Hi, our survey and farm customers keep asking for a tracked robot base that they can bolt their own gear to and send over fields, ditches and building sites. I want us to build one, 200 a year. It carries 120 kg, with the load's centre about 100 mm above its mount. People fix their gear with ordinary M6 or M8 hammer nuts for 8 mm slots, and they need 48 V and CAN from a socket. Running over 20 mm stones mustn't jolt their instruments.

It should do 1.5 m/s, turn on the spot, climb 30 degrees empty and 20 loaded, get up a 180 mm step and work three hours on a charge. Make it 48 V with 3 kW of drive, because the tenders ask for that. It has to go through a 950 mm gate and into a van bay 1.2 m long and 550 mm high, with 100 mm of air under the belly. Empty it should weigh 180 kg, since the loading ramps are rated for 300 kg. It gets hosed down and sometimes stands in water, so everything electrical has to be IP67. It also needs an emergency stop, and it must hold on a slope with the power off.

We're a sheet-metal and machine shop. There's money for two small moulds and no other big tooling, and two people will assemble these. Parts and labour should stay under 9,000 euros each.

**Design reasoning**

**1. What the tracks must pull**

I size the drive at 320 kg loaded and 200 kg empty, a little over the target, because steel running gear tends to come out heavy. I take rolling resistance as 8% of the weight.
- 30 degrees empty: 200 × 9.81 × (0.50 + 0.07) = 1.12 kN.
- 20 degrees loaded: 320 × 9.81 × (0.34 + 0.08) = 1.32 kN.
- Turning on the spot, with friction of 0.7, 537 mm of track on the ground and track centres 616 mm apart: 0.7 × 3,140 × 537 / 4 / 616 = 480 N per track, plus about 130 N of rolling resistance.

Two 1.5 kW motors give 9.5 N m rated and 28 N m peak each. Through 7.5:1 at 90% that is 64 and 189 N m at the sprocket. Nine teeth at 59.5 mm pitch act at a radius of 85 mm, so each track pulls 0.75 kN rated and 2.2 kN at peak. At 1.5 m/s the motors turn at 1,260 of their 1,500 rpm.

**2. Hull between the tracks, motors lengthwise**

A bay above the tracks loses on height. The track tops out at 392 mm, and the 205 mm battery alone would bring that to 597 mm. So the hull sits between the tracks, 408 mm wide, with its belly at 120 mm.

Two 290 mm motors end to end across the hull would make the robot about 1,025 mm wide, too much for the gate. Each motor therefore lies lengthwise on a right-angle gearbox.

**3. Getting the drive to the back of the track**

If the sprocket sat on the gearbox's own axis, the track would end at x = 450. The hull's stern is at 460, so it would hit a step first in reverse. I move the sprocket 159 mm back and down, and the track then reaches 596. A gearbox on that low axis would hang to 75 mm above the ground, under the 100 mm limit.

So a jackshaft leaves the hull through a sealed tube, and a 530 O-ring chain, 16 teeth to 16, drives the sprocket. Peak chain pull is 189 / 0.0407 = 4.6 kN, of 35 kN.
- Jackshaft, outer 6006 bearing: 4.6 × 200 / 156 = 6 kN, of 8.3 kN static.
- Sprocket shaft, outer 6306 bearing: 4.6 × 127 / 65 = 9.0 kN, plus about 1 kN from the track, of 16 kN static.

A collar ties the tube to the outer frame plate, so that the frame takes the chain's pull and not the hull wall. The 6306 bearings sit in cups that are 6 mm eccentric. Turning both by one shared tie sets the chain.

**4. A soft ride with a track that stays tight**

With rigid wheels, a 20 mm stone lifts that side of the robot by 20 mm. Paired in bogies, the road wheels lift their pivot by only 10 mm. Each bogie hangs on a sprung arm with 25 mm of travel, and the lower front wheel has about 29 mm on a bell crank. Two coil-over shocks of 27 N/mm serve each arm and each crank, twelve in all.

A rising front wheel would slacken the track. A link from the bell crank therefore pushes the idler forward as the wheel rises. A recoil spring in this link, caged at 13 mm × 140 N/mm = 1,820 N, lets the idler back when a stone jams in the track.

**5. Frame, wheels and sprocket**

Each track hangs on two 6 mm S355 plates, 75 mm apart, with the arms between them. They are plated, not painted, because paint would creep under the clamped bolts. Pivots are plastic bushes on stainless sleeves and need no grease.

The two moulds go into the wheels. One pattern serves idler and lower front wheel (1,600 a year), the other road wheels and top rollers (2,400). They are glass-filled nylon over knurled aluminium hubs, which keep the bearings tight. Twenty machined wheels per robot would work against the cost aim.

The sprocket's teeth are three bolted segments of 450 HB plate, replaceable with the track off.

**6. A bay meant to keep water out**

The frames bolt to blind bosses, and no cable leaves the hull. The deck squeezes a 6 mm foam gasket to 4 mm, and a membrane vent lets the bay breathe. Two rails with 8 mm slots stand over welded bosses, so the payload rests on the bosses and not on the seal. With the payload leaning on a 20 degree side slope and doubled for bumps, one rail takes 1.4 kN: 1,400 × 404 / 4 / 1,000 = 140 MPa, where 6063-T6 yields at 170 MPa or more.

**7. Power, heat and stopping**

The pack is 48 V, 60 Ah. The motors draw 78 A rated through a 100 A fuse. Motors, drivers and braking resistors lie against the steel walls, which carry off their heat.

The stop button has two channels. One opens the contactor and drops the motor brakes, the other takes away the drivers' torque. The brakes hold 16 × 7.5 / 0.085 = 1.4 kN per track. A loaded robot on 30 degrees needs 0.8 kN.

**Making it**
- Hull: laser-cut and folded steel, MIG welded. The frame bosses are machined after welding, from the drive tube's hole.
- Deck, fascia, side plates and rear panel: laser-cut 5052 aluminium, brushed and powder-coated; all but the rear panel are folded.
- Frame, arm, bogie and crank plates: laser-cut, with bearing holes drilled, reamed or bored afterwards.
- Shafts, hubs, sleeves, cups and tubes: turned. Drive discs and chain-cover bridges: milled.
- Wheels: moulded, with 1 degree of draft and walls of 3.6 mm.
- Rails: extruded. Rail caps: printed, since there is no third mould.
- Bought: tracks, motors, gearboxes, chains and finished-bore chain wheels, dampers, bearings, battery, drivers and panel fittings.

**Assembly and service**
1. Weld, machine, leak-test and coat the hull.
2. Join each motor to its gearbox, lower them in as one and plug in the drive tube.
3. Stack each track frame on the bench, from the inner plate outward, so that two people can work on separate units.
4. Bolt the frame on, draw the idler back 40 mm, lay on the track and fit the outer drive disc and the outer wheels.
5. Fit and set the chain and its cover, tension the track and add the side plate.
6. Install battery, shelf, drivers and rear panel, and run the cables, some of them through two raised clips.
7. Screw in the rim bar, which was left out to let the drives through. Close the deck, then add rails and fascia.

Charging and debugging use the rear panel. Opening the bay means taking off the payload, the rails and the fascia.

**Check against the brief**
The model that follows doesn't have the aluminium hull or the tilt sensor that I call for below, and the angle of the tilt cut-out isn't set yet; all three hold up its release.
- Gate and van bay: met, 845 mm wide (limit 950), 1,064 long (1,200) and 473 high (550), over screw heads and rails.
- Belly: met, 120 mm empty and about 115 mm with the payload on the springs.
- 1.5 m/s, 48 V, 3 kW: met.
- Slopes and turning on the spot: met on rated pull, 1.5 kN for both tracks. Grip is to be tested.
- 180 mm step: the idler's axle is 211 mm up, so the track meets the edge below its nose. Empty, to be tested. **Missed** with 120 kg carried 100 mm above the rails: I expect it to tip. The controller board therefore needs a tilt sensor: the controller must stop the climb short of the tipping angle, which has to be worked out with the load on, and then allow only a slow descent. Getting the load up would take a longer and heavier track, so I ask the buyer: may the step be climbed with the gear off?
- 120 kg payload: met on the rails' static strength. Their fatigue over bumps, and the strength of the rim bar under their middle, have to be worked out. Slots and socket: met.
- 20 mm stones: the travel is there; the ride is to be tested.
- Three hours: to be tested. It holds if the mean draw stays under 2,880 / 3 = 960 W.
- 180 kg: **missed**. My estimate is about 199 kg, so the loaded robot exceeds the ramp's 300 kg and the payload must go up separately. The whole welded hull must change to aluminium, because steel ribs, rim and bosses can't be welded to aluminium walls. At the same thickness the walls and belly alone, about 30 kg in steel, save 30 × 0.66 = 20 kg; the strength of the welded hull, the robot's new weight and the added cost have to be worked out.
- IP67: to be tested.
- Emergency stop: to be tested. Holding on a slope: met on the brakes' torque; grip is to be tested.
- Two moulds: met; the rail's section needs a small extrusion die besides. Assembly by two people: to be tested.
- 9,000 euros: not costed; parts and labour must be added up before release. Shared wheel patterns, laser-cut plates and bought drive parts serve it.

Weak spots that stay open:
- Full rated power is good for about 15 minutes before the controller must cut the current. How long a loaded climb can last has to be worked out.
- The rear shock springs have a modest estimated fatigue margin, about 1.2. I still have to calculate their life at full stroke; if it falls short, they need wider coils of thicker wire, and more room beside the frame; thicker wire alone would raise the stress at the same stroke.
- In a hard reverse the track's pull exceeds the recoil spring's preload and the idler backs onto its stop. Tooth engagement there is to be tested; if teeth skip, the recoil spring must be stronger or the reverse torque limited.

design.py (build123d, millimetres) builds the pieces and their assembly, and ends with product, the parts list, where each made piece names the folder of its shop programs. Its other words: bodies: what moves as one, the first standing still; joins: how the copies of a body hold; joints: a tree, each at 0 in the pose drawn; stops: copies that meet at the end of a range; loops: pins that close a linkage; couples: gears, screws, belts and cables; springs: their two ends; cables: drawn only; order: each copy with the way it comes from, and how far; show: about six seconds of the product at work; carries: the load of its use; yearly: how many are made in a year; spec: the ratings, loads, sizes and flows of such a product; drives: what moves each axis; tools: tool points with their payload. Part 1 of 4:

FILE: design.py
"""Bunker Pro: a skid-steered tracked robot chassis. The fascia faces -x, the left flank -y."""

import math
from collections import defaultdict, namedtuple

from build123d import *


# ---------------------------------------------------------------- hull; points in side view are (x, z)
HULL_HALF, WALL_T, BELLY_T, BELLY_R = 204, 4, 3, 4
BAY_HALF = HULL_HALF - WALL_T
BELLY_Z, RIM_Z, RIM_T = 120, 447, 4
FLOOR_Z = BELLY_Z + BELLY_T
BOW = [(-422, RIM_Z), (-422, 272), (-321, BELLY_Z)]
STERN = [(410, BELLY_Z), (460, 180), (460, 320), (408, RIM_Z)]
RIM_X, RIM_HALF = (-442, 426), 224
RIM_NOSE, RIM_NOSE_HALF = -466.5, 190  # backs the fascia's brow
HATCH, HATCH_HALF = (-388, 374), 186
RIM_BAR_W, RIM_BAR_T, RIM_BAR_SCREW, LEDGE_L = 36, 8, 177, 31
RIB_X, RIB_T, RIB_TOP, RIB_SHOULDER, RIB_NECK, RIB_LIP = (20, 200), 4, 335, 200, 110, 34
RIB_SCREW = (20, 40)
BOSS_D, BOSS_SPIGOT, BOSS_THREAD, BOSS_SEAT, DOUBLER_D = 36, 24, 34, 5, 76

# ---------------------------------------------------------------- deck, fascia and rails
DECK_Z, DECK_T, DECK_HALF, BEVEL_Y, BEVEL_Z = 458, 3, 262, 241, 446
DECK_NOSE = [(-466, 200), (-453, BEVEL_Y - 3)]  # (x, y), behind the wing of the fascia
SKIRT = [(-436, 410), (-400, 321, 10), (175, 426, 50), (426, 312, 10), (486, 312, 3), (428, 419)]
VENTS, VENT_H = [(281, 401, 410), (327, 419, 385), (373, 434, 360), (420, 449, 335)], 9  # top edge from, to; middle
DECK_SCREWS = [(x, y) for x in (-428, -10, 408) for y in (-214, 214)]
SKIRT_SCREWS, SKIRT_HOLE, SKIRT_SINK = [(-421, 423), (-404, 368)], 4.5, 9
BUFFER_AT, BUFFER_D, BUFFER_L, BUFFER_STUD = (444, 323), 20, 15, 10  # backs the skirt's tail against a push
DECK_BADGE = [(-381, 425), (-381, 392), (-366, 353), (-182, 387), (-202, 425)]
BADGE_T = 1
EDGE_BREAK, SHORT_EDGE = 0.3, 10  # the large sheets' blanks are brushed; the short edges at the ends of bends are drawn square
GASKET_T, GASKET_X, GASKET_HALF = 6, (-426, 411), 204
DECK_GAP = DECK_Z - DECK_T - RIM_Z - RIM_T
DECK_BOSS = (6, 11, 16, DECK_GAP, 12, 13)  # thread and its depth; head and shank, each across and long
FASCIA_T, FASCIA_X, FASCIA_HALF, CREASE_Z, FASCIA_RAKE = 2, -469, 201, 383, 21
WING_TIP, WING_FOOT_Z, RETURN_W = (-449, 406), 321, 38
CHIN = [(191, 293), (177, 275), (108, 275), (77, 293)]  # (y, z)
GRILLE, GRILLE_H = [(146, CREASE_Z), (126, 350), (126, 321)], 7  # half length, height
WING_SLOTS = [((214, 354), (243, 377)), ((212, 324), (240, 343))]  # (y, z)
RAIL_Y, RAIL_X, RAIL_W, RAIL_H = 122, (-421, 409), 40, 15
RAIL_SLOT, RAIL_NUT_W, RAIL_FLOOR, RAIL_LIP = 8.2, 16, 4, 3  # slot 8: M6 and M8 hammer nuts drop in from above
RAIL_CELL, RAIL_CELL_Y = (7, 10), 14
RAIL_SCREWS = (-409, -10, 394)
CAP_FOOT, CAP_TOP, CAP_PEG = 14, 6, 8

# ---------------------------------------------------------------- track; v is measured outward from its middle
TRACK_Y, TRACK_W, TRACK_LINKS, CARCASS, CLEAT_H = 308, 150, 38, 12, 12
CLEAT_BAR, CLEAT_PAD, CLEAT_FLAT, TRACK_WINDOW = 16, (32, 36), 100, (23, 12)
TRACK_GROOVES = (44, 54, 64)
LUG_H, LUG_V, LUG_BASE, LUG_TOP = 20, (16, 41), 24, 12
IDLER, LOWER, ROLLER = (-345, 211), (-249, 85), (165, 329)
IDLER_R, ROAD_R, WHEEL_W = 61, 39, 26
DISH_DEPTH, DISH_HOLE, DISH_PITCH_R, ROAD_DISH_DEPTH = 8, 13, 42, 3
WHEEL_WALL, WHEEL_RIB, IDLER_RIBS, ROAD_RIBS, WHEEL_HUB_D, DRAFT = 3.6, 2.4, 6, 12, 42, 1
WHEEL_BEARING, SPROCKET_BEARING = (17, 22.8, 35, 10), (30, 44.6, 72, 19)  # 6003, 6306: bore, inner ring, outside, width
INNER_BEARING, OUTER_BEARING = (25, 32, 47, 12), (30, 38.2, 55, 13)  # 6005 and 6006, on the jackshaft
AXLE_HOLE, SLEEVE_FLANGE, SLEEVE_D = 12.2, 2, 22.5
WASHERS = {5: (10, 5.3, 1), 8: (16, 8.4, 1.6), 10: (20, 10.5, 2), 12: (24, 13, 2.5)}  # outside, bore, thickness
WIDE_WASHER = (18, 6.4, 1.6)
M6_HOLE, M6_SINK = 6.6, 13.5

# ---------------------------------------------------------------- track frame and suspension
PLATE_T, FRAME_V, PLY = 6, 37.5, 7.5
FRAME_OUT = FRAME_V + PLATE_T
OUTER_ARM_V, INNER_ARM_V, BOGIE_V = (FRAME_V - k * PLY for k in (1, 2, 3))
TWIN_V = FRAME_OUT + SLEEVE_FLANGE
MOUNTS, MOUNT_PILOT, SPACER_D, SPACER_BORE = [(-225, 245), (-70, 172), (118, 165), (255, 262)], 16, 24, 12.5
TIE_D, FORK_TIE, TIE_THREAD = 20, (-314, 158), 16
ARM_PIVOT, ARM_L, ARM_FALL, ARM_BOSS_R, ARM_END_R, ARM_SWING = (118, 87), 112, 7, 13, 14, 13
ARM_BUMP = 10  # where an arm comes onto its bump rubbers
ARM_TIE, ARM_TIE_BOSS_R = (26, 37), 15  # from the arm's pivot; the road wheel and the other arm pass it
ARM_TIE_D, ARM_TIE_PILOT, ARM_TIE_PILOT_L = 16, 12, 4
FORK_PLAY = 0.3  # lets a sleeve slide in between welded plates; its bolt draws them together
BOGIE_HALF, BOGIE_DROP, BOGIE_BOSS_R, AXLE_BOSS_R, STOP_R, STOP_D = 58, 17, 13, 14, 30, 10
BOGIE_ROCK = (-10, ARM_SWING + 1)  # against its arm: it stays level through the arm's swing; with both at their stops the track's lugs pass 3.5 under the arms' bosses
STOP_SEAT = STOP_D - 0.04
CRANK_PIVOT, CRANK_TOP, CRANK_SWING = (-135, 122), (-180, 207), 14
PIVOT_D, PIVOT_HOLE, BUSH_D, BUSH_L, BUSH_FLANGE = 16, 10.2, 18, 6, (24, 1)
JOURNAL_D = PIVOT_D - 0.04  # h9, for dry-running plastic bushes
END_PLAY, PLY_PLAY = 0.2, 0.5  # each side, between machined faces and between coated plates
SHOCK_L, SHOCK_V, SHOCK_STROKE, SHOCK_DROOP, SHOCK_LEAN, FRONT_SHOCK_RISE = 126, 59, 27, 4, 16, 15  # the springs clear the frame by more than an arm moves sideways
EYE_R, EYE_W, EYE_BUSH_L, EYE_COLLAR, SEAT = 13, 16, 15, 20, 16
BUMP_D, BUMP_BORE, BUMP_L, BUMP_GAP = 15, 7.7, 16, 19  # stretched over the rod; the gap is the stroke after which the damper meets it
SPRING_D, SPRING_WIRE, SPRING_COILS = 26, 4, 9  # 27 N/mm; silicon-chromium wire, shot-peened and set
SPRING_L, SPRING_FREE, REAR_SPRING_FREE = 81, 86, 92  # as drawn the empty robot rides on its springs; the payload sinks it by 4.5
TRUNNION, SWIVEL_BACK, LINK_BLOCK = (-207, 123), 42, (20, 30)  # the tension link, from the bell crank to behind the idler's axle
SLIDE_ENDS, SLIDE_TENON, SLIDE_FLANGE, SLIDE_SEAT, IDLER_BACK = (-16, 78), 28, 38, 18, 40
TENSION_SCREW, TENSION_PITCH, TENSION_RANGE, LOCK_NUT_H = 180, 1.75, (-26, 8), 6  # 8 forward takes up 16 of track
TENSION_SPRING_L, TENSION_GIVE = 56, (-5, 2)  # 820 N, which is 400 N in the track; it follows 5, and gives 2 before the recoil spring takes over
GUIDE_NECK, GUIDE_D, GUIDE_FLANGE_T = 15, 17.5, 4
RECOIL_D, RECOIL_WIRE, RECOIL_COILS = 52, 8, 3.5  # 140 N/mm; solid at 52; silicon-chromium wire, shot-peened and set
RECOIL_L, RECOIL_FREE, RECOIL_STROKE = 65, 78, 8  # caged at 1820 N, or 840 N in the track: more than the rated pull of 753 N
RECOIL_CUP_D, RECOIL_CUP_BORE, RECOIL_FLOOR, RECOIL_SEAT_T, RECOIL_DRAIN = 34.5, 30.5, 4, 4, 8

# ---------------------------------------------------------------- drive
JACKSHAFT, CHAIN_SLOPE = (347, 203), -23
CHAIN_PITCH, CHAIN_TEETH, CHAIN_LINKS, CHAIN_ROLLER = 15.875, 16, 36, 10.16  # 530, on ANSI 50 wheels; 1.6 kN rated, 4.6 kN peak
CHAIN_SPAN = (CHAIN_LINKS - CHAIN_TEETH) / 2 * CHAIN_PITCH  # taut; it is set to a sag of 3, and has 8.8 to its cover
CHAIN_R = CHAIN_PITCH / 2 / math.sin(math.pi / CHAIN_TEETH)
CHAIN_WHEEL_T, CHAIN_WHEEL_L, CHAIN_HUB_D = 8.7, 25.4, 60
SPROCKET_R, SPROCKET_TEETH, SPROCKET_T, TOOTH_H = 79, 9, 8, 10
SEGMENTS, SEGMENT_BORE, SEGMENT_GAP, SEGMENT_PCD, SEGMENT_HOLE = 3, 108, 1, 128, 8.4
STAR_T, STAR_R, STAR_ARM = 8, 40, 20  # the flange that carries the segments
DISC_BACK_V, DISC_END_V, DISC_BOSS_R, DISC_PITCH_R = 47, 73.5, 21, 50
DISC_DISH, DISC_BACK_DISH, DISC_BACK_DEPTH = (30, 70), (24, 73), 12.5
SHAFT_D, GEARBOX_BORE, KEY_W, KEY_H, KEY_SEAT, KEY_GROOVE = 30, 25, 8, 7, 4, 3.3  # DIN 6885
LONG_KEY, HUB_KEY, SHORT_KEY, OPEN_KEYWAY, DISC_KEY, DISC_KEY_V = 70, 45, 22, 38, 20, 57
END_PLATE_D, END_PLATE_T, END_GAP, END_THREAD, END_SCREWS = 40, 8, 1, 13, [(0, -8), (0, 8)]
HUB_D, HUB_HALF = 50, 23
CUP_D, CUP_JOURNAL, CUP_HOLE, CUP_END_V, CUP_PCD, CUP_THREAD = 106, 90, 62, 52, 90, 9.2
CUP_ECCENTRIC, CUP_TURN = 6, CHAIN_SLOPE - 90
CUP_CLIP, CUP_CLIP_V = (86.5, 3, 3.15), FRAME_OUT + 0.3  # DIN 471 for a shaft of 90: groove, thickness, groove's width
LEVER_T, LEVER_L, LEVER_END_R, LEVER_HOLE, LEVER_TURN = 4, 102, 16, 5.1, -65
LEVER_SWING = (-10, 20)  # moves the sprocket shaft 1 toward the jackshaft and 2 away, which takes up 1.3% of the chain
FIT_PLAY = 0.1  # off a journal or spigot that goes into a seat of the frame plates; anodising takes up to 0.04 of it
HUB_V = TWIN_V + WHEEL_W
SHAFT_END_V = DISC_END_V + CHAIN_WHEEL_L
CHAIN_V = SHAFT_END_V - CHAIN_WHEEL_T / 2
TUBE_D, TUBE_SPIGOT, TUBE_FLANGE_D, TUBE_FLANGE_T, TUBE_PCD, TUBE_BORE = 68, 62, 118, 10, 88, 45
TUBE_Y, OUTER_BEARING_Y, SEAL_D, SEAL_W = (197, 377), 352, 35, 8
COLLAR_D, COLLAR_T, COLLAR_PCD, COLLAR_HOLE, TUBE_FLOAT = 106, 8, 88, 8, 1  # the mounting bosses are machined from the wall's hole for the tube
SPOOL_D, SPOOL_FLANGE_T, SPOOL_WAIST, SPOOL_SPIGOT = 100, 12, 78, 76
O_RING, O_GROOVE = (104, 2.5), (51.6, 55, 1.9)  # outside the flange's screws
BONDED_SEAL, FLANGE_HOLE = (8.7, 10.6, 14, 1), 8.5  # for M8: lip, steel ring inside and outside, thickness
JACK_Y0, JACK_KEY_Y, JACK_COLLAR = 110, 150, (35, 10)
GEARBOX_Y, GEARBOX_HALF, GEARBOX_R, GEARBOX_OFFSET, GEARBOX_NOSE, GEAR_RATIO = 140, 60, 66, 63, 94, 7.5
MOTOR_FRAME, MOTOR_L, MOTOR_SHAFT, MOTOR_BOLTS, MOTOR_PILOT = 110, 290, (19, 40), 92, 95
HEAT_PAD, HEAT_PAD_X = (200, 50, 6), 120  # between a motor and the wall, squeezed to 5

# ---------------------------------------------------------------- side plate and chain cover
SIDE_T, STANDOFF_L = 3, 35
SIDE_V = FRAME_OUT + STANDOFF_L
SIDE_PLATE = [(-300, 260, 6), (-300, 212, 6), (-202, 86, 6), (-88, 86, 20), (-68, 91, 20), (296, 91, 20), (318, 84, 20), (368, 84, 12),
              (368, 170), (326, 250), (322, 278, 8), (198, 329), (130, 333)]
SIDE_LIP, ROLLER_NOTCH, COVER_GAP = (30, 420, 15), 31, 8  # the lip: from, to along the top edge; width
SIDE_SCREWS = [(-93, 207), (3, 180), (110, 257), (230, 181)]
LOUVRES, LOUVRE_TOP, LOUVRE_W, LOUVRE_LEAN = [(30, 143), (84, 152), (137, 160)], 235, 14, 33  # x at the top, z at the foot
SIDE_BADGE = [(-212, 146), (-192, 116), (29, 116), (12, 146)]
COVER_R, COVER_T, COVER_Y, COVER_SCREW_PITCH = 59, 2, 419, 39
COVER_EDGE, COVER_FACE_H = 5, 6  # the radius round the cover's face, and the plate that it is milled from
COVER_HUB_GAP = 5  # round the chain wheels' hubs
BRIDGE_L, BRIDGE_W, BRIDGE_NECK, BRIDGE_TOP = 90, 46, 56, 8
BRIDGE_SCREWS = [(x, k * y) for x, y in ((-20, 8), (-8, 15)) for k in (-1, 1)]

# ---------------------------------------------------------------- electrics
BATTERY, BATTERY_X, TRAY_T = (240, 360, 205), -180, 2
PAD_W, PAD_T, PAD_GAP = 30, 6, 4
STRAP_W, STRAP_Z, STRAP_FOOT, STRAP_SCREW_Y = 110, 195, 26, 35
SHELF_X, SHELF_HALF, SHELF_T = (10, 208, 320), (76, 166), 4  # narrow between the drivers, wide behind them
SHELF_Z = RIB_TOP + SHELF_T
DRIVER, DRIVER_AT = (150, 96, 50), (128, 386)  # on each wall, at (x, z)
RESISTOR, RESISTOR_AT = (150, 60, 30), (310, 404)  # likewise
WELD_STUD = (5, 12, 6.5, 1)  # thread, length; flange across and thick
CONVERTER, CONVERTER_AT = (74, 74, 32), (264, -125)
CONTACTOR, CONTACTOR_AT = (48, 44, 42), (165, 0)
FUSE, FUSE_AT = (64, 32, 42), (58, 0)
POST, POST_AT = (44, 24, 42), (134, 50)
RECEIVER, RECEIVER_AT = (40, 26, 14), (250, -64)
BOARD, BOARD_AT, BOARD_HOLES, BOARD_LIFT = (96, 110, 1.6), (264, 108), (86, 100), 8
BRACKETS, BRACKET_HOLES = [(75, -49), (255, -15)], [(-11, -17), (11, -17)]
BRACKET_W, BRACKET_H, BRACKET_T, BRACKET_FOOT, BRACKET_LIP = 40, 57, 3, 25, 22
P_CLIP_D, P_CLIP_W, P_CLIP_T, P_CLIP_SCREW = 12, 10, 1.2, 14
PANEL, PANEL_WINDOW, PANEL_T, PANEL_GAP, PANEL_GASKET_T = (372, 118), (336, 74), 3, 2, 3
PANEL_SCREWS = [(x, y) for x in (-177, -59, 59, 177) for y in (-50, 50)]
PANEL_BOSS = (4, 6.5, 11, PANEL_GAP, 8, 10)
Fitting = namedtuple("Fitting", "at d pitch threaded nut flange front back")  # the nut: flats, height; flange, and what stands before and behind it: diameter, length
FITTINGS = {
    "Stop button": Fitting((135, 0), 22, 1.5, 13, (27, 6), (29.5, 11), (18, 9), (20, 47)),
    "Power switch": Fitting((-85, 14), 22, 1, 16, (25, 3), (25, 2.2), (17, 0.3), (20, 37)),
    "Battery display": Fitting((-30, 0), 52, 2, 12, (59, 4), (60, 4), (48, 1), (48, 27)),
    "User socket": Fitting((35, 14), 20, 1, 11, (27, 4), (26, 3), (20, 11), (17, 19)),
    "Charge socket": Fitting((80, 14), 24, 1.5, 11, (31, 4), (30, 3), (24, 13), (21, 23)),
    "Driver debug port": Fitting((35, -22), 16, 1.5, 15, (19, 3), (20, 4), (12, 0), (10, 19)),
    "Controller debug port": Fitting((80, -22), 16, 1.5, 15, (19, 3), (20, 4), (12, 0), (10, 19)),
    "Antenna": Fitting((-135, 14), 12, 1.5, 10, (16, 4), (17, 4), (11, 42), (6, 15)),
    "Pressure vent": Fitting((-135, -22), 12, 1.5, 10, (16, 4), (17, 5), (14, 2), (8, 11)),
}
BUTTON_TRAVEL = {"Stop button": 5, "Power switch": 3}
SOCKET_MOUTH = {"User socket": 16, "Charge socket": 20, "Driver debug port": 12, "Controller debug port": 12}

TAP_DRILL = {3: 2.5, 4: 3.3, 5: 4.2, 6: 5, 8: 6.8, 12: 10.2}
UP, DOWN = (Align.CENTER, Align.CENTER, Align.MIN), (Align.CENTER, Align.CENTER, Align.MAX)


def toward(point, length, angle):
    return (point[0] + length * math.cos(math.radians(angle)), point[1] + length * math.sin(math.radians(angle)))


def bearing_of(a, b):
    return math.degrees(math.atan2(b[1] - a[1], b[0] - a[0]))


def less(a, b):
    return (a[0] - b[0], a[1] - b[1])


def droop(station):
    """The angle that an arm falls, until its dampers top out."""
    arm, frame = (math.dist(SHOCK_PIVOTS[station], p[station]) for p in (SHOCK_FEET, SHOCK_HEADS))
    drawn, extended = (math.acos((arm ** 2 + frame ** 2 - length ** 2) / (2 * arm * frame)) for length in (SHOCK_L, SHOCK_L + SHOCK_DROOP))
    return round(math.degrees(extended - drawn), 2)


SPROCKET = toward(JACKSHAFT, CHAIN_SPAN, CHAIN_SLOPE)
CUP_CENTRE = toward(SPROCKET, -CUP_ECCENTRIC, CUP_TURN)
LEVER_TIE = toward(SPROCKET, LEVER_L, CUP_TURN + LEVER_TURN)
COVER_MIDDLE = toward(JACKSHAFT, CHAIN_SPAN / 2, CHAIN_SLOPE)
SWIVEL = (IDLER[0] + SWIVEL_BACK, IDLER[1])
BOGIES = [(ARM_PIVOT[0] + k * ARM_L, ARM_PIVOT[1] - ARM_FALL) for k in (-1, 1)]
ROAD_WHEELS = [(x + k * BOGIE_HALF, z - BOGIE_DROP) for x, z in BOGIES for k in (-1, 1)]
SHOCK_PIVOTS, SHOCK_FEET = [CRANK_PIVOT, ARM_PIVOT, ARM_PIVOT], [CRANK_TOP, *BOGIES]
SHOCK_HEADS = [toward(foot, SHOCK_L, angle) for foot, angle in zip(SHOCK_FEET, (FRONT_SHOCK_RISE, 90 - SHOCK_LEAN, 90 + SHOCK_LEAN))]
BRIDGE_POSTS = [toward(toward(COVER_MIDDLE, along, CHAIN_SLOPE), across, CHAIN_SLOPE + 90) for along, across in BRIDGE_SCREWS]
EYE_END_V = SHOCK_V + EYE_W / 2 + END_PLAY
BATTERY_Z = FLOOR_Z + TRAY_T + PAD_GAP
BATTERY_TOP = BATTERY_Z + BATTERY[2]
TRAY_HALF = BATTERY[0] / 2 + 1 + TRAY_T
STRAP_SCREWS = [(k * (TRAY_HALF + STRAP_FOOT - 10), j * STRAP_SCREW_Y) for k in (-1, 1) for j in (-1, 1)]
MOTOR_AT = (JACKSHAFT[0] - GEARBOX_NOSE, JACKSHAFT[1] + GEARBOX_OFFSET)
PANEL_PLANE = Plane(((STERN[2][0] + STERN[3][0]) / 2, 0, (STERN[2][1] + STERN[3][1]) / 2), x_dir=(0, 1, 0),
                    z_dir=(STERN[3][1] - STERN[2][1], 0, STERN[2][0] - STERN[3][0]))


# ================================================================ sketch helpers
def outline(corners):
    """A polygon; a corner's third number is its radius."""
    with BuildSketch(mode=Mode.PRIVATE) as shape:
        with BuildLine():
            Polyline(*[c[:2] for c in corners], close=True)
        make_face()
        for c in corners:
            if len(c) > 2:
                fillet(shape.vertices().sort_by_distance((*c[:2], 0))[0], c[2])
    face = shape.sketch.face()
    return face if face.normal_at().Z > 0 else -face


def lathe_section(corners):
    """Half the section of a round piece, from (radius, z); a corner's third number is its chamfer."""
    points = []
    for before, c, after in zip(corners[-1:] + corners[:-1], corners, corners[1:] + corners[:1]):
        points += [toward(c, c[2], bearing_of(c, n)) for n in (before, after)] if len(c) > 2 else [c]
    return Plane.XZ * outline(points)


def belt_runs(circles):
    """The straight runs of a band laid anticlockwise round (centre, radius): start, end and outward direction."""
    runs = []
    for (a, ra), (b, rb) in zip(circles, circles[1:] + circles[:1]):
        out = bearing_of(a, b) - math.degrees(math.acos((ra - rb) / math.dist(a, b)))
        runs.append((toward(a, ra, out), toward(b, rb, out), out))
    return runs


def wrapped(circles):
    """The face inside a band laid round circles."""
    runs, edges = belt_runs(circles), []
    for (start, end, out), (then, _, then_out), (centre, r) in zip(runs, runs[1:] + runs[:1], circles[1:] + circles[:1]):
        edges += [Edge.make_line(start, end), Edge.make_three_point_arc(end, toward(centre, r, out + (then_out - out) % 360 / 2), then)]
    return Face(Wire(edges))


def bent_section(points, t, r):
    """The section of a bent sheet: points lie on its right-hand face, r is the inside radius."""
    ways = [bearing_of(a, b) for a, b in zip(points, points[1:])]
    right, left = [points[0]], [toward(points[0], t, ways[0] + 90)]
    for p, before, after in zip(points[1:], ways, ways[1:]):
        turn = (after - before + 180) % 360 - 180
        right.append((*p, r + t * (turn > 0)))
        left.append((*toward(p, t / math.cos(math.radians(turn / 2)), before + turn / 2 + 90), r + t * (turn < 0)))
    return outline(right + [points[-1], toward(points[-1], t, ways[-1] + 90)] + left[::-1])


def stop_slot(pivot, pin, swing, pin_d, play=0.4):
    """A curved slot whose ends meet a pin at rest and after its swing."""
    r, short = math.dist(pivot, pin), math.copysign(math.degrees(play / 2 / math.dist(pivot, pin)), swing)
    start = bearing_of(pivot, pin)
    with BuildSketch(mode=Mode.PRIVATE) as slot:
        SlotArc(Edge.make_three_point_arc(*[toward(pivot, r, start + a) for a in (short, swing / 2, swing - short)]), pin_d + play)
    face = slot.sketch.face()
    return face if face.normal_at().Z > 0 else -face


def turned(*corners):
    with BuildPart() as piece:
        revolve(lathe_section(list(corners)), Axis.Z)
    return piece.part


def tube(outside, bore, length, edge=0.5, mouth=0.3):
    return turned((bore / 2, 0, mouth), (outside / 2, 0, edge), (outside / 2, length, edge), (bore / 2, length, mouth))


def flanged(barrel, bore, length, flange, flange_t):
    """The flange lies below z = 0, the barrel above."""
    return turned((bore / 2, -flange_t, 0.3), (flange / 2, -flange_t, 0.3), (flange / 2, 0), (barrel / 2, 0), (barrel / 2, length, 0.5), (bore / 2, length, 0.3))


def cut_edges(sheet):
    """The long edges that the laser leaves on both faces of a sheet, flat or folded."""
    sides = defaultdict(list)
    for face in sheet.faces():
        for edge in face.edges():
            sides[edge].append(face)
    sharp = {edge for edge, faces in sides.items() if faces[0].normal_at(edge @ 0.5).get_angle(faces[-1].normal_at(edge @ 0.5)) > 2}
    skin = list(sheet.faces().sort_by(SortBy.AREA)[-2:])
    for face in skin:  # on over the bends
        skin += [beyond for edge in face.edges() if edge not in sharp for beyond in sides[edge] if beyond not in skin]
    return [edge for face in skin for edge in face.edges() if edge in sharp and edge.length > SHORT_EDGE and not edge.is_closed]


def deburred(sheet):
    with BuildPart() as piece:
        add(sheet)
        chamfer(cut_edges(piece.part), EDGE_BREAK)
    return piece.part


def circle_points(pcd, count, start=45, centre=(0, 0)):
    return [toward(centre, pcd / 2, start + 360 * k / count) for k in range(count)]


def corner_points(a, b, centre=(0, 0)):
    return [(centre[0] + i * a / 2, centre[1] + j * b / 2) for i in (-1, 1) for j in (-1, 1)]


# ================================================================ hull
def make_hull_belly():
    with BuildPart() as belly:
        extrude(Plane.XZ * bent_section(BOW + STERN, BELLY_T, BELLY_R), BAY_HALF, both=True)
        with BuildSketch(PANEL_PLANE):
            RectangleRounded(*PANEL_WINDOW, 8)
            with Locations(PANEL_SCREWS):
                Circle(PANEL_BOSS[4] / 2 + 0.125)
        extrude(amount=-BELLY_T, mode=Mode.SUBTRACT)
    return belly.part


def wall_sheet():
    side = BOW + STERN
    with BuildPart() as wall:
        with BuildSketch():
            add(outline([side[0], *[(*p, BELLY_R + BELLY_T) for p in side[1:-1]], side[-1]]))
            with Locations(MOUNTS):
                Circle(BOSS_SPIGOT / 2 + 0.15, mode=Mode.SUBTRACT)
            with Locations(JACKSHAFT):
                Circle(TUBE_SPIGOT / 2 + 0.15, mode=Mode.SUBTRACT)
            with Locations(circle_points(TUBE_PCD, 4, centre=JACKSHAFT)):
                Circle(9 / 2, mode=Mode.SUBTRACT)
            with Locations(BUFFER_AT):
                Circle(DECK_BOSS[4] / 2 + 0.15, mode=Mode.SUBTRACT)
        extrude(amount=WALL_T)
    return wall.part


def make_hull_wall():
    return deburred(wall_sheet())


RAIL_FEET = [(x, y) for x in RAIL_SCREWS for y in (-RAIL_Y, RAIL_Y)]
RIM_SCREWS = DECK_SCREWS + RAIL_FEET
RIM_BAR_X, RIM_BAR_Z = RAIL_SCREWS[1], RIM_Z + RIM_T - RIM_BAR_T
RIM_BAR_SCREWS = [(RIM_BAR_X, k * RIM_BAR_SCREW) for k in (-1, 1)]


def rounded_panel(x0, x1, half):
    return outline([(x0, -half, 10), (x1, -half, 10), (x1, half, 10), (x0, half, 10)])


def rim_sheet():
    half = [(RIM_NOSE, RIM_NOSE_HALF, 5), (RIM_X[0], RIM_HALF, 10), (RIM_X[1], RIM_HALF, 10)]
    with BuildPart() as rim:
        with BuildSketch():
            add(outline(half + [(x, -y, r) for x, y, r in half[::-1]]))
            add(rounded_panel(*HATCH, HATCH_HALF), mode=Mode.SUBTRACT)
            with Locations(RIM_SCREWS):
                Circle(DECK_BOSS[4] / 2 + 0.15, mode=Mode.SUBTRACT)
        extrude(amount=RIM_T)
    return rim.part


def make_hull_rim():
    return deburred(rim_sheet())


def make_deck_gasket():  # squeezed from 6 to 4
    with BuildPart() as gasket:
        with BuildSketch():
            add(rounded_panel(*GASKET_X, GASKET_HALF))
            for x0, x1 in ((HATCH[0] - 1, RIM_BAR_X - RIM_BAR_W / 2), (RIM_BAR_X + RIM_BAR_W / 2, HATCH[1] + 1)):
                add(rounded_panel(x0, x1, HATCH_HALF + 1), mode=Mode.SUBTRACT)
            with Locations(RAIL_FEET):
                Circle(DECK_BOSS[2] / 2 + 0.25, mode=Mode.SUBTRACT)
            with Locations(RIM_BAR_SCREWS):
                Circle(12 / 2, mode=Mode.SUBTRACT)
        extrude(amount=GASKET_T)
    return gasket.part


def make_rim_bar():  # carries the middle of the rails; it comes out to let the drives through
    with BuildPart() as bar:
        with BuildSketch():
            Rectangle(RIM_BAR_W, 2 * HATCH_HALF - 1)
            for y, d in ((RAIL_Y, DECK_BOSS[4] + 0.3), (RIM_BAR_SCREW, 6.6)):
                with Locations((0, -y), (0, y)):
                    Circle(d / 2, mode=Mode.SUBTRACT)
        extrude(amount=RIM_BAR_T)
    return bar.part


def make_rim_ledge():  # stands out from a wall, under an end of the rim bar
    with BuildPart() as ledge:
        with BuildSketch():
            Rectangle(RIM_BAR_W, LEDGE_L, align=(Align.CENTER, Align.MIN))
            with Locations((0, BAY_HALF - RIM_BAR_SCREW)):
                Circle(6 / 2, mode=Mode.SUBTRACT)  # tapped M6
        extrude(amount=RIM_BAR_T)
    return ledge.part


def blind_boss(d, deep, head, gap, shank, length):
    """Welded tight into the hull: the blind thread lets no water by, and the head sets the gasket's squeeze."""
    core, floor = TAP_DRILL[d] / 2, gap - deep - 0.4 * d
    return turned((0, -length), (shank / 2, -length, 0.5), (shank / 2, 0), (head / 2, 0), (head / 2, gap, 0.3), (d / 2, gap, 0.3), (d / 2, gap - deep), (core, gap - deep), (core, floor), (0, floor - 0.36 * core))


def make_deck_boss():  # twelve in the rim and its bar, and one in each wall for a buffer
    return blind_boss(*DECK_BOSS)


def make_panel_boss():
    return blind_boss(*PANEL_BOSS)


def make_hull_rib():  # ties the walls together under the motors and carries the shelf
    with BuildPart() as rib:
        extrude(Plane.XZ * bent_section([(RIB_LIP, RIB_TOP), (0, RIB_TOP), (0, RIB_SHOULDER)], RIB_T, RIB_T), RIB_NECK / 2, both=True)
        with BuildSketch(Plane.YZ):
            add(outline([(-BAY_HALF + 10, FLOOR_Z), (BAY_HALF - 10, FLOOR_Z), (BAY_HALF, FLOOR_Z + 10), (BAY_HALF, RIB_SHOULDER),
                         (-BAY_HALF, RIB_SHOULDER), (-BAY_HALF, FLOOR_Z + 10)]))
        extrude(amount=RIB_T)
        with BuildSketch(Plane.YZ):
            with Locations((0, 250)):
                RectangleRounded(60, 90, 15)
            with Locations((-110, 160), (0, 160), (110, 160)):
                SlotOverall(80, 34)
        extrude(amount=RIB_T, mode=Mode.SUBTRACT)
        with Locations(*[(RIB_SCREW[0], k * RIB_SCREW[1], RIB_TOP) for k in (-1, 1)]):
            Hole(4 / 2, RIB_T)  # tapped M4
    return rib.part


BOSS_L = TRACK_Y - FRAME_OUT - HULL_HALF


def make_wall_doubler():  # spreads a boss's load into the wall
    return make_washer(DOUBLER_D, BOSS_D + 0.3, WALL_T)


def boss_blank(stock):
    return turned((0, -WALL_T), (BOSS_SPIGOT / 2, -WALL_T, 0.5), (BOSS_SPIGOT / 2, 0), (BOSS_D / 2, 0), (BOSS_D / 2, BOSS_L + stock, 1 + stock), (0, BOSS_L + stock))


def make_mounting_boss():  # faced, counterbored and tapped M12 on the welded hull; blind, so that the bay stays tight
    seat, thread_end, core, blank = BOSS_L - BOSS_SEAT, BOSS_L - BOSS_THREAD, TAP_DRILL[12] / 2, boss_blank(0)
    hole = turned((0, BOSS_L), (MOUNT_PILOT / 2 + 0.5, BOSS_L), (MOUNT_PILOT / 2, BOSS_L - 0.5), (MOUNT_PILOT / 2, seat), (6, seat), (6, thread_end), (core, thread_end), (core, thread_end - 6), (0, thread_end - 8))
    with BuildPart() as boss:
        add(blank)
        add(hole, mode=Mode.SUBTRACT)
    return boss.part


# ================================================================ deck, fascia and rails
def deck_sheet():
    half = [(DECK_HALF, 300), (DECK_HALF, BEVEL_Z), (BEVEL_Y, DECK_Z)]
    front, rear, corner = SKIRT[0][0], SKIRT[-1][0], DECK_NOSE[-1][0]
    with BuildPart() as deck:
        extrude(Plane.YZ * bent_section(half + [(-y, z) for y, z in half[::-1]], DECK_T, 4), 500, both=True)
        plan = [*DECK_NOSE, (corner, 290), (rear, 290)]
        with BuildSketch(Plane.XY.offset(BEVEL_Z - 8)):
            Rectangle(1100, 600)
            add(outline(plan + [(x, -y) for x, y in plan[::-1]]), mode=Mode.SUBTRACT)
        extrude(amount=30, mode=Mode.SUBTRACT)
        for k in (-1, 1):  # the front corners of the bevels
            with BuildSketch(Plane((0, k * BEVEL_Y, DECK_Z), x_dir=(1, 0, 0), z_dir=(0, k * (DECK_Z - BEVEL_Z), DECK_HALF - BEVEL_Y))):
                add(outline([(x, k * s) for x, s in ((corner - 5, 3), (corner, 3), (front, 19), (front, 40), (corner - 5, 40))]))
            extrude(amount=30, both=True, mode=Mode.SUBTRACT)
        with BuildSketch(Plane.XZ):  # the skirts follow the hump of the tracks
            with Locations((0, BEVEL_Z - 8)):
                Rectangle(1100, 200, align=(Align.CENTER, Align.MAX))
            add(outline([(front, BEVEL_Z), *SKIRT, (rear, BEVEL_Z)]), mode=Mode.SUBTRACT)
            for x0, x1, z in VENTS:
                top, foot = z + VENT_H / 2, z - VENT_H / 2
                add(outline([(x0, top, 1), (x0 + 14, foot, 2), (x1 + 8, foot, 1), (x1, top, 2)]))
        extrude(amount=DECK_HALF + 1, both=True, mode=Mode.SUBTRACT)
        with Locations(*[Plane((x, k * DECK_HALF, z), z_dir=(0, k, 0)) for x, z in SKIRT_SCREWS for k in (-1, 1)]):
            CounterSinkHole(SKIRT_HOLE / 2, SKIRT_SINK / 2, DECK_T + 1, 90)
        with Locations(*[(x, y, DECK_Z) for x, y in RIM_SCREWS]):
            Hole(6.6 / 2, DECK_T)
    return deck.part


def make_deck():
    return deburred(deck_sheet())


def fascia_sheet():
    """Six facets and four tabs, folded from one blank; the upper and lower wings meet in an open seam."""
    rake = math.tan(math.radians(FASCIA_RAKE))
    chin = lambda y, z: Vector(FASCIA_X + rake * (CREASE_Z - z), y, z)
    tab_y = DECK_HALF - DECK_T
    facets = {"brow": [Vector(FASCIA_X, k * FASCIA_HALF, z) for k, z in ((1, DECK_Z), (1, CREASE_Z), (-1, CREASE_Z), (-1, DECK_Z))],
              "chin": [chin(FASCIA_HALF, CREASE_Z), *[chin(*p) for p in CHIN], *[chin(-y, z) for y, z in CHIN[::-1]], chin(-FASCIA_HALF, CREASE_Z)]}
    folds, seams, holes = [("brow", "chin", *facets["brow"][1:3])], [], defaultdict(list)
    for half, z in GRILLE:
        holes["chin"].append((chin(-half + GRILLE_H / 2, z), chin(half - GRILLE_H / 2, z), GRILLE_H))
    holes["brow"].append(holes["chin"][0])
    for k in (-1, 1):
        top, crease, foot = Vector(FASCIA_X, k * FASCIA_HALF, DECK_Z), chin(k * FASCIA_HALF, CREASE_Z), chin(k * CHIN[0][0], CHIN[0][1])
        tip = Vector(WING_TIP[0], k * tab_y, WING_TIP[1])
        n = (foot - crease).cross(tip - crease)
        wing = lambda y, z: Vector(crease.X - (n.Y * (k * y - crease.Y) + n.Z * (z - crease.Z)) / n.X, k * y, z)
        shoulder, heel = Vector(tip.X, tip.Y, BEVEL_Z + 1), wing(tab_y, WING_FOOT_Z)
        bevel = top + (tip - crease).project_to_plane(Plane.XY) * ((BEVEL_Y - FASCIA_HALF) / (tab_y - FASCIA_HALF))
        down = (heel - tip).normalized()
        back, aft = Vector(-down.Z, 0, down.X), Vector(1, 0, 0)
        facets[f"upper wing {k}"], facets[f"lower wing {k}"] = [top, crease, tip, shoulder, bevel], [crease, foot, heel, tip]
        for level, a, b, way in (("upper", shoulder - Vector(0, 0, 4), tip + Vector(0, 0, 0.5), aft), ("lower", tip + down, heel - down * 3, back)):
            facets[f"{level} tab {k}"] = [a, b, b + way * RETURN_W, a + aft * (RETURN_W + 12 * (way != aft))]
            folds.append((f"{level} wing {k}", f"{level} tab {k}", a, b))
        folds += [("brow", f"upper wing {k}", top, crease), ("chin", f"lower wing {k}", crease, foot)]
        seams.append((f"upper wing {k}", f"lower wing {k}", crease, tip))
        for name in ("brow", "chin", f"upper wing {k}", f"lower wing {k}"):
            holes[name].append((crease, crease, 4))  # relief where three bends meet
        holes[f"lower wing {k}"] += [(wing(*a), wing(*b), GRILLE_H) for a, b in WING_SLOTS]
        for level, (x, z) in zip(("upper", "lower"), SKIRT_SCREWS):
            holes[f"{level} tab {k}"].append((Vector(x, k * tab_y, z), Vector(x, k * tab_y, z), 5.4))  # clinch nut M4
    planes = {}
    for name, points in facets.items():
        normal = (points[1] - points[0]).cross(points[2] - points[1]).normalized()
        planes[name] = Plane(points[0], z_dir=normal * math.copysign(1, normal.dot(points[0] - Vector(0, 0, CREASE_Z))))
    angle = lambda a, b: planes[a].z_dir.get_angle(planes[b].z_dir)
    setback = lambda a, b: 2 * FASCIA_T * math.tan(math.radians(angle(a, b) / 2))
    flats = {}
    for name, plane in planes.items():
        local = lambda p: tuple(plane.to_local_coords(p))[:2]
        cuts = [(p, q, 2 * setback(a, b)) for a, b, p, q in folds if name in (a, b)] + [(p, q, 1.2) for a, b, p, q in seams if name in (a, b)]
        with BuildSketch(plane) as flat:
            add(outline([local(p) for p in facets[name]]))
            for p, q, width in cuts:
                with Locations(local((p + q) / 2)):
                    Rectangle((q - p).length + 60, width, rotation=bearing_of(local(p), local(q)), mode=Mode.SUBTRACT)
            for p, q, width in holes[name]:
                with Locations(local((p + q) / 2)):
                    if p == q:
                        Circle(width / 2, mode=Mode.SUBTRACT)
                    else:
                        SlotCenterToCenter((q - p).length, width, rotation=bearing_of(local(p), local(q)), mode=Mode.SUBTRACT)
        flats[name] = flat.sketch
    with BuildPart() as fascia:
        for name, flat in flats.items():
            extrude(flat, FASCIA_T, dir=-planes[name].z_dir)
        for a, b, p, q in folds:
            na, nb = planes[a].z_dir, planes[b].z_dir
            along = na.cross(nb).normalized()
            hinge = Axis(p - (na + nb) * (2 * FASCIA_T / (1 + na.dot(nb))), along)
            spans = [[sorted((v.center() - p).dot(along) for v in e.vertices()) for e in flats[n].edges().filter_by(GeomType.LINE)
                      if all((v.center() - hinge.position).cross(along).length < 2 * FASCIA_T + 1e-4 for v in e.vertices())] for n in (a, b)]
            for s0, s1 in [(max(u[0], w[0]), min(u[1], w[1])) for u in spans[0] for w in spans[1]]:
                if s1 - s0 > 1:
                    strip = [hinge.position + along * s + na * (FASCIA_T * h) for s, h in ((s0, 1), (s1, 1), (s1, 2), (s0, 2))]
                    revolve(Face(Wire.make_polygon(strip)), hinge, angle(a, b))
    return fascia.part


def make_fascia():
    return deburred(fascia_sheet())


RAIL_L = RAIL_X[1] - RAIL_X[0]


def rail_corners():
    """Outline and cells of the extrusion, as (y, z, radius)."""
    w, slot, nut, lip = RAIL_W / 2, RAIL_SLOT / 2, RAIL_NUT_W / 2, RAIL_H - RAIL_LIP
    half = [(w, 0, 1), (w, RAIL_H, 1.5), (slot, RAIL_H, 0.5), (slot, lip, 0.5), (nut, lip, 0.5), (nut, RAIL_FLOOR, 1)]
    cells = [[(k * RAIL_CELL_Y + i * RAIL_CELL[0] / 2, RAIL_H / 2 + j * RAIL_CELL[1] / 2, 1) for i, j in ((-1, -1), (1, -1), (1, 1), (-1, 1))] for k in (-1, 1)]
    return half + [(-y, z, r) for y, z, r in half[::-1]], cells


def make_rail():
    section, cells = rail_corners()
    with BuildPart() as rail:
        with BuildSketch(Plane.YZ.offset(RAIL_X[0])):
            add(outline(section))
            add([outline(cell) for cell in cells], mode=Mode.SUBTRACT)
        extrude(amount=RAIL_L)
        with Locations(*[(x, 0, RAIL_H) for x in RAIL_SCREWS]):
            CounterBoreHole(6.6 / 2, 11 / 2, RAIL_LIP + 1)
    return rail.part


def make_rail_cap():
    with BuildPart() as cap:
        extrude(Plane.XZ * outline([(0, 0), (CAP_FOOT, 0), (CAP_TOP, RAIL_H, 1.5), (0, RAIL_H)]), RAIL_W / 2, both=True)
        with BuildSketch(Plane.YZ):
            with Locations((-RAIL_CELL_Y, RAIL_H / 2), (RAIL_CELL_Y, RAIL_H / 2)):
                RectangleRounded(RAIL_CELL[0] - 0.6, RAIL_CELL[1] - 0.6, 1.2)
        extrude(amount=-CAP_PEG)
        chamfer(cap.edges().group_by(Axis.X)[0], 0.6)
    return cap.part


def badge(corners):
    with BuildPart() as plate:
        extrude(outline([(*c, 4) for c in corners]), BADGE_T)
    return plate.part


def make_deck_badge():
    return badge(DECK_BADGE)


def make_side_badge():
    return badge(SIDE_BADGE)


# ================================================================ track and wheels
def track_circles(depth):
    wheels = [(SPROCKET, SPROCKET_R), (ROLLER, ROAD_R), (IDLER, IDLER_R), (LOWER, IDLER_R), (ROAD_WHEELS[-1], ROAD_R)]
    return [(centre, r + depth) for centre, r in wheels]


def track_stations():
    """A frame on the cord line at every half pitch, from the cleat under the arms' pivot: x along the track, y outward."""
    circles = track_circles(CARCASS / 2)
    runs, legs = belt_runs(circles), []
    for (_, _, before), (start, end, out), (centre, r) in zip(runs[-1:] + runs[:-1], runs, circles):
        legs.append((math.radians((out - before) % 360) * r, lambda s, c=centre, r=r, a=before: (toward(c, r, a + math.degrees(s / r)), a + math.degrees(s / r))))
        legs.append((math.dist(start, end), lambda s, p=start, a=out: (toward(p, s, a + 90), a)))
    total, stations = sum(length for length, _ in legs), []
    for k in range(2 * TRACK_LINKS):
        s = (sum(length for length, _ in legs[:7]) + ARM_PIVOT[0] - LOWER[0] + k * total / TRACK_LINKS / 2) % total
        for length, place in legs:
            if s <= length:
                point, out = place(s)
                stations.append(Location((*point, 0), (0, 0, out - 90)))
                break
            s -= length
    return stations


def make_track():
    skin, edge, stations = CARCASS / 2, TRACK_W / 2, track_stations()
    with BuildPart() as cleat:
        extrude(Plane.YZ * outline([(1, -edge + 1), (skin + 1, -edge + 1), (skin + CLEAT_H, -CLEAT_FLAT / 2), (skin + CLEAT_H, CLEAT_FLAT / 2), (skin + 1, edge - 1), (1, edge - 1)]),
                CLEAT_BAR / 2, both=True)
        pad = CLEAT_PAD[0] / 2
        extrude(outline([(-pad - 1, 1), (pad + 1, 1), (pad - 1, skin + CLEAT_H), (1 - pad, skin + CLEAT_H)]), CLEAT_PAD[1] / 2, both=True)
    with BuildPart() as lugs:
        with BuildSketch(Plane.XZ.offset(skin - 1)):
            with Locations((0, sum(LUG_V) / 2)):
                Rectangle(LUG_BASE, LUG_V[1] - LUG_V[0])
        with BuildSketch(Plane.XZ.offset(skin + LUG_H)):
            with Locations((0, sum(LUG_V) / 2 - 1.5)):
                Rectangle(LUG_TOP, LUG_TOP)
        loft()
        mirror(about=Plane.XY)
    with BuildPart() as track:
        with BuildSketch():
            add(wrapped(track_circles(CARCASS)))
            add(wrapped(track_circles(0)), mode=Mode.SUBTRACT)
        extrude(amount=edge, both=True)
        with BuildSketch(*[Plane.XY.offset(k * v) for v in TRACK_GROOVES for k in (-1, 1)]):
            add(wrapped(track_circles(CARCASS + 1)))
            add(wrapped(track_circles(CARCASS - 1.5)), mode=Mode.SUBTRACT)
        extrude(amount=1.5, both=True, mode=Mode.SUBTRACT)
        with Locations(*stations[1::2]):
            Box(TRACK_WINDOW[0], 2 * CARCASS, TRACK_WINDOW[1], mode=Mode.SUBTRACT)
        with Locations(*stations[::2]):
            add([cleat.part, lugs.part])
        extrude(wrapped(track_circles(CARCASS + CLEAT_H)), edge + 1, both=True, mode=Mode.INTERSECT)
    return track.part


SPROCKET_TURN = bearing_of(SPROCKET, max((tuple(window.position) for window in track_stations()[1::2]), key=lambda p: p[0]))


WHEEL_SEAT, WHEEL_SHOULDER = WHEEL_BEARING[2] / 2 - 0.01, 16  # N7


def make_wheel_hub():  # knurled outside; nylon alone would swell and let the bearings go
    r, deep = WHEEL_HUB_D / 2, WHEEL_BEARING[3]
    return turned((WHEEL_SEAT, 0, 0.5), (r, 0), (r, WHEEL_W), (WHEEL_SEAT, WHEEL_W, 0.5), (WHEEL_SEAT, WHEEL_W - deep), (WHEEL_SHOULDER, WHEEL_W - deep), (WHEEL_SHOULDER, deep), (WHEEL_SEAT, deep))

def wheel(r, depth, ribs, holes):
    """Moulded over its hub: a rim and a sleeve, joined by a web and ribs. The dished face looks along +z."""
    slope, middle, bore = math.tan(math.radians(DRAFT)), WHEEL_W / 2, WHEEL_HUB_D / 2
    face, back = WHEEL_W - depth, WHEEL_W - depth - WHEEL_WALL
    hub, rim, edge = bore + WHEEL_WALL, r - WHEEL_WALL, r - slope * middle
    with BuildPart() as disc:
        revolve(lathe_section([(bore, 0), (hub - slope * back, 0), (hub, back, 1), (rim, back, 1), (rim + slope * back, 0), (edge, 0, 1), (r, middle), (edge, WHEEL_W, 1),
                               (rim + slope * depth, WHEEL_W), (rim, face, 1), (hub, face, 1), (hub - slope * depth, WHEEL_W), (bore, WHEEL_W)]), Axis.Z)
        root, tip = WHEEL_RIB / 2, WHEEL_RIB / 2 - slope * (back - 2)
        rib = extrude(Plane.YZ.offset(hub - 1.5) * outline([(-root, back + 1), (root, back + 1), (tip, 3), (-tip, 3)]), rim - hub + 3, mode=Mode.PRIVATE)
        with PolarLocations(0, ribs, 180 / ribs):
            add(rib)
        if holes:
            with PolarLocations(DISH_PITCH_R, holes):
                Hole(DISH_HOLE / 2)
    return disc.part


def make_idler_wheel():
    return wheel(IDLER_R, DISH_DEPTH, IDLER_RIBS, 6)


def make_road_wheel():
    return wheel(ROAD_R, ROAD_DISH_DEPTH, ROAD_RIBS, 0)


def wheel_sleeve(flange):  # g6, a slip fit; two meet in the middle of a wheel, so that the axle bolt doesn't load its bearings
    return flanged(WHEEL_BEARING[0] - 0.01, AXLE_HOLE, WHEEL_W / 2, SLEEVE_D, flange)


def make_wheel_sleeve():
    return wheel_sleeve(SLEEVE_FLANGE)


def make_long_wheel_sleeve():
    return wheel_sleeve(SLEEVE_FLANGE + PLY)


def make_inner_ring(bore, ring, outside, width):
    return turned((bore / 2, 0, 0.3), (ring / 2, 0), (ring / 2, width), (bore / 2, width, 0.3))


def make_outer_ring(bore, ring, outside, width):
    lip, land = ring / 2 + 0.05, (outside - 0.4 * (outside - ring)) / 2
    return turned((lip, 0.3), (land, 0.3), (land, 0), (outside / 2, 0, 0.3), (outside / 2, width, 0.3), (land, width), (land, width - 0.3), (lip, width - 0.3))


# ================================================================ track frame and suspension
COLLAR_SCREWS = circle_points(COLLAR_PCD, 6, 0, JACKSHAFT)
FRAME_BORES = [(JACKSHAFT, SPOOL_SPIGOT), (CUP_CENTRE, CUP_JOURNAL)]
FRAME_NOSE = IDLER[0] + IDLER_BACK - (IDLER_R - LUG_H) + 3  # the track's lugs pass it when the idler is drawn back
FRAME_WINDOWS = [[(-45, 200), (10, 215), (88, 215), (88, 298), (-45, 272)], [(135, 200), (180, 213), (225, 213), (225, 285), (135, 296)],
                 [(255, 142), (322, 142), (285, 178), (280, 235), (255, 235)], [(-130, 228), (-80, 228), (-80, 267), (-165, 254)],
                 [(-225, 178), (-178, 140), (-112, 148), (-112, 180)], *[[(ARM_PIVOT[0] + k * x, z) for x, z in ((28, 142), (85, 142), (85, 180), (28, 180))] for k in (-1, 1)]]


def frame_blank(stock=0):
    """The face at z = 0 lies on the spacers; stock is left in the two large bores."""
    tail, slot = CUP_JOURNAL / 2 + 10, SLIDE_TENON / 2 + 0.25
    slot_end, z = IDLER[0] + IDLER_BACK + SLIDE_ENDS[1] + 2.5, IDLER[1]
    saddle = lambda x: [(x - 32, 122, 8), (x - 19, 106, 4), (x + 19, 106, 4), (x + 32, 122, 8)]  # stops an arm, after its bump rubbers
    x, low = ARM_PIVOT[0], ARM_PIVOT[1] - ARM_BOSS_R - 1
    slack = toward(CUP_CENTRE, math.dist(CUP_CENTRE, LEVER_TIE), bearing_of(CUP_CENTRE, LEVER_TIE) + LEVER_SWING[0])
    with BuildPart() as plate:
        with BuildSketch():
            add(outline([(FRAME_NOSE, 188, 5), (-325, 148, 14), (-205, 135, 30), (-160, 98, 20), (-104, 99, 15), (-80, 122, 12), *saddle(BOGIES[0][0] + 1),
                         (x - 30, 122, 12), (x - 10, low, 12), (x + 10, low, 12), (x + 30, 122, 12), *saddle(BOGIES[1][0] - 1), (355, 122, 30), (388, 89, 15),
                         toward(CUP_CENTRE, tail, -90), toward(CUP_CENTRE, tail, CHAIN_SLOPE + 90), (470, 207, 80), (368, 254, 55), (262, 292, 40), (196, 318, 20), (176, 348, 14), (150, 348, 14),
                         (128, 320, 20), (-238, 265), (-324, 248, 15), (FRAME_NOSE, 234, 5),
                         (FRAME_NOSE, z + slot, 2), (slot_end, z + slot, 6), (slot_end, z - slot, 6), (FRAME_NOSE, z - slot, 2)]))
            with Locations(CUP_CENTRE):
                Circle(tail)
            add([outline([(*c, 6) for c in w]) for w in FRAME_WINDOWS], mode=Mode.SUBTRACT)
            for points, d in (*[([p], d - 2 * stock) for p, d in FRAME_BORES], (MOUNTS, MOUNT_PILOT), ([ROLLER], AXLE_HOLE), ([ARM_PIVOT, CRANK_PIVOT, *SHOCK_HEADS], PIVOT_HOLE),
                              (COLLAR_SCREWS, M6_HOLE), (SIDE_SCREWS + BRIDGE_POSTS, 6)):  # the last are tapped M6
                with Locations(points):
                    Circle(d / 2, mode=Mode.SUBTRACT)
            for pivot, foot, way, swing in zip(SHOCK_PIVOTS, SHOCK_FEET, (-1, -1, 1), (CRANK_SWING, ARM_SWING, ARM_SWING)):
                start = toward(pivot, math.dist(pivot, foot), bearing_of(pivot, foot) - 4 * way)
                add(stop_slot(pivot, start, way * (swing + 4), EYE_COLLAR, 1), mode=Mode.SUBTRACT)
            add(stop_slot(CUP_CENTRE, slack, LEVER_SWING[1] - LEVER_SWING[0], 8, 0.8), mode=Mode.SUBTRACT)
        extrude(amount=PLATE_T)
        with Locations((*FORK_TIE, PLATE_T)):  # sunk: the idler passes over it
            CounterSinkHole(M6_HOLE / 2, M6_SINK / 2, counter_sink_angle=90)
    return plate.part


def make_frame_plate():
    return frame_blank()


def make_mirrored_frame_plate(stock=0):
    left = frame_blank(stock)
    with BuildPart() as plate:
        add(mirror(left, Plane.XY, mode=Mode.PRIVATE))
    return plate.part


def make_tail_spacer():  # ties the frame plates together round the drive tube, and lines their bores up; z is v
    bore, spigot, r, waist, end, back = TUBE_D / 2 + TUBE_FLOAT, (SPOOL_SPIGOT - FIT_PLAY) / 2, SPOOL_D / 2, SPOOL_WAIST / 2, FRAME_OUT - 0.5, FRAME_V - SPOOL_FLANGE_T
    half = [(waist, back), (r, back), (r, FRAME_V, 0.5), (spigot, FRAME_V), (spigot, end, 0.5), (bore, end, 1)]
    with BuildPart() as spacer:
        revolve(lathe_section(half + [(c[0], -c[1], *c[2:]) for c in half[::-1]]), Axis.Z)
        with PolarLocations(COLLAR_PCD / 2, len(COLLAR_SCREWS)):
            Hole(6 / 2)  # tapped M6
    return spacer.part


def make_fork_tie():  # makes both frame plates share a side load on the idler; tapped M6, z is v
    r, thread, drill, floor = TIE_D / 2, 6 / 2, TAP_DRILL[6] / 2, FRAME_V - TIE_THREAD
    half = [(r, FRAME_V, 0.5), (thread, FRAME_V), (thread, floor), (drill, floor), (drill, floor - 3), (0, floor - 3)]
    return turned(*half, *[(c[0], -c[1], *c[2:]) for c in half[::-1]])


def make_arm_plate():
    """Arched over the inner road wheel's axle nut."""
    arch, end, pin = ARM_L - BOGIE_HALF, (ARM_L, -ARM_FALL), (ARM_L, STOP_R - ARM_FALL)
    with BuildPart() as plate:
        with BuildSketch() as flat:
            add(wrapped([((0, 0), ARM_BOSS_R), (end, ARM_END_R), (pin, 12), (ARM_TIE, ARM_TIE_BOSS_R)]))
            with Locations((arch, -14)):
                Circle(25, mode=Mode.SUBTRACT)
            fillet(flat.vertices().filter_by(lambda v: v.Y < 0 and abs(v.X - arch) < 26), 12)
            for point, d in (((0, 0), BUSH_D), (end, PIVOT_HOLE), (pin, STOP_SEAT), (ARM_TIE, ARM_TIE_PILOT + 0.3)):
                with Locations(point):
                    Circle(d / 2, mode=Mode.SUBTRACT)
        extrude(amount=PLATE_T)
    return plate.part


def arm_tie(shoulder):  # welded between an arm's two plates, which then bear the bogie's side load as one frame; z is v
    r, pilot, end = ARM_TIE_D / 2, ARM_TIE_PILOT / 2, shoulder + ARM_TIE_PILOT_L
    half = [(r, shoulder, 0.5), (pilot, shoulder), (pilot, end, 0.5), (0, end)]
    return turned(*half, *[(c[0], -c[1], *c[2:]) for c in half[::-1]])


def make_narrow_arm_tie():
    return arm_tie(INNER_ARM_V)


def make_wide_arm_tie():
    return arm_tie(OUTER_ARM_V)


def make_bogie_plate():  # x points away from the arm's pivot
    """Arched between its wheels: the track can be pushed up by 21 there before its lugs touch."""
    axles = [(k * BOGIE_HALF, -BOGIE_DROP) for k in (-1, 1)]
    ends = [toward((0, 0), STOP_R, 90 + angle) for angle in BOGIE_ROCK]
    boss, top = ((0, 0), BOGIE_BOSS_R), [(end, 12) for end in ends]
    with BuildPart() as plate:
        with BuildSketch() as flat:
            add([wrapped([(axles[0], AXLE_BOSS_R), boss, *top]), wrapped([boss, (axles[1], AXLE_BOSS_R), *top])])
            fillet(flat.vertices().sort_by_distance((0, -BOGIE_BOSS_R - 1, 0))[0], 20)
            Circle(BUSH_D / 2, mode=Mode.SUBTRACT)
            with Locations(axles):
                Circle(AXLE_HOLE / 2, mode=Mode.SUBTRACT)
            add(stop_slot((0, 0), ends[0], BOGIE_ROCK[1] - BOGIE_ROCK[0], STOP_D, 0.8), mode=Mode.SUBTRACT)
        extrude(amount=PLATE_T)
    return plate.part


def make_crank_plate():
    axle, top = less(LOWER, CRANK_PIVOT), less(CRANK_TOP, CRANK_PIVOT)
    with BuildPart() as plate:
        with BuildSketch():
            add(wrapped([((0, 0), 18), (top, 15), (axle, 17)]))
            add(outline([(-22, 4, 5), (-46, 56, 5), (-53, -6, 5)]), mode=Mode.SUBTRACT)
            for point, d in (((0, 0), BUSH_D), (less(TRUNNION, CRANK_PIVOT), BUSH_D), (top, PIVOT_HOLE), (axle, AXLE_HOLE)):
                with Locations(point):
                    Circle(d / 2, mode=Mode.SUBTRACT)
        extrude(amount=PLATE_T)
    return plate.part


def make_pivot_bush():
    return flanged(BUSH_D, PIVOT_D + 0.04, BUSH_L - BUSH_FLANGE[1], *BUSH_FLANGE)


def make_eye_bush():
    return tube(BUSH_D, PIVOT_D + 0.04, EYE_BUSH_L, 0.4, 0.2)


def make_bogie_spacer():  # centres the rear bogie in its wider arm
    return tube(BUSH_FLANGE[0], PIVOT_D + 0.2, PLY)


def pivot_sleeve(half):
    return tube(JOURNAL_D, PIVOT_HOLE, 2 * half)


def make_frame_sleeve():
    return pivot_sleeve(FRAME_V)


def make_wide_arm_sleeve():
    return pivot_sleeve(OUTER_ARM_V - FORK_PLAY / 2)


def make_narrow_arm_sleeve():
    return pivot_sleeve(INNER_ARM_V - FORK_PLAY / 2)


def make_frame_spacer():
    return tube(SPACER_D, SPACER_BORE, 2 * FRAME_V)


def make_crank_spacer():
    return tube(SPACER_D, SPACER_BORE, 2 * OUTER_ARM_V)


def piloted_spacer(half, pilot, inner_end, outer_end):  # z is v
    r, p, bore = SPACER_D / 2, pilot / 2, SPACER_BORE / 2
    return turned((bore, -inner_end, 0.3), (p, -inner_end, 0.5), (p, -half), (r, -half, 0.5), (r, half, 0.5), (p, half), (p, outer_end, 0.5), (bore, outer_end, 0.3))


def make_mounting_spacer():  # its pilots line up the two frame plates, and the inner one goes on into the hull's boss
    return piloted_spacer(FRAME_V, MOUNT_PILOT - 0.08, FRAME_OUT + BOSS_SEAT - 1, FRAME_OUT - 0.5)


def make_idler_spacer():  # pressed into the two slides; it alone bears the axle bolt's clamp
    return piloted_spacer(OUTER_ARM_V, SLIDE_SEAT + 0.08, FRAME_OUT, FRAME_OUT)


def eye_sleeve(plate_v):  # a shock's eye turns on the barrel; on the arms the collar meets the frame at full swing
    barrel = EYE_W + 2 * END_PLAY
    return flanged(JOURNAL_D, PIVOT_HOLE, barrel, EYE_COLLAR, EYE_END_V - barrel - plate_v - PLATE_T)


def make_short_eye_sleeve():
    return eye_sleeve(FRAME_V)


def make_middle_eye_sleeve():
    return eye_sleeve(OUTER_ARM_V)


def make_long_eye_sleeve():
    return eye_sleeve(INNER_ARM_V)


def shock_half(corners, eye_z):
    with BuildPart() as half:
        revolve(lathe_section(corners), Axis.Z)
        with Locations(Location((0, 0, eye_z), (90, 0, 0))):
            Cylinder(EYE_R, EYE_W)
            Cylinder(BUSH_D / 2, EYE_W, mode=Mode.SUBTRACT)
    return half.part
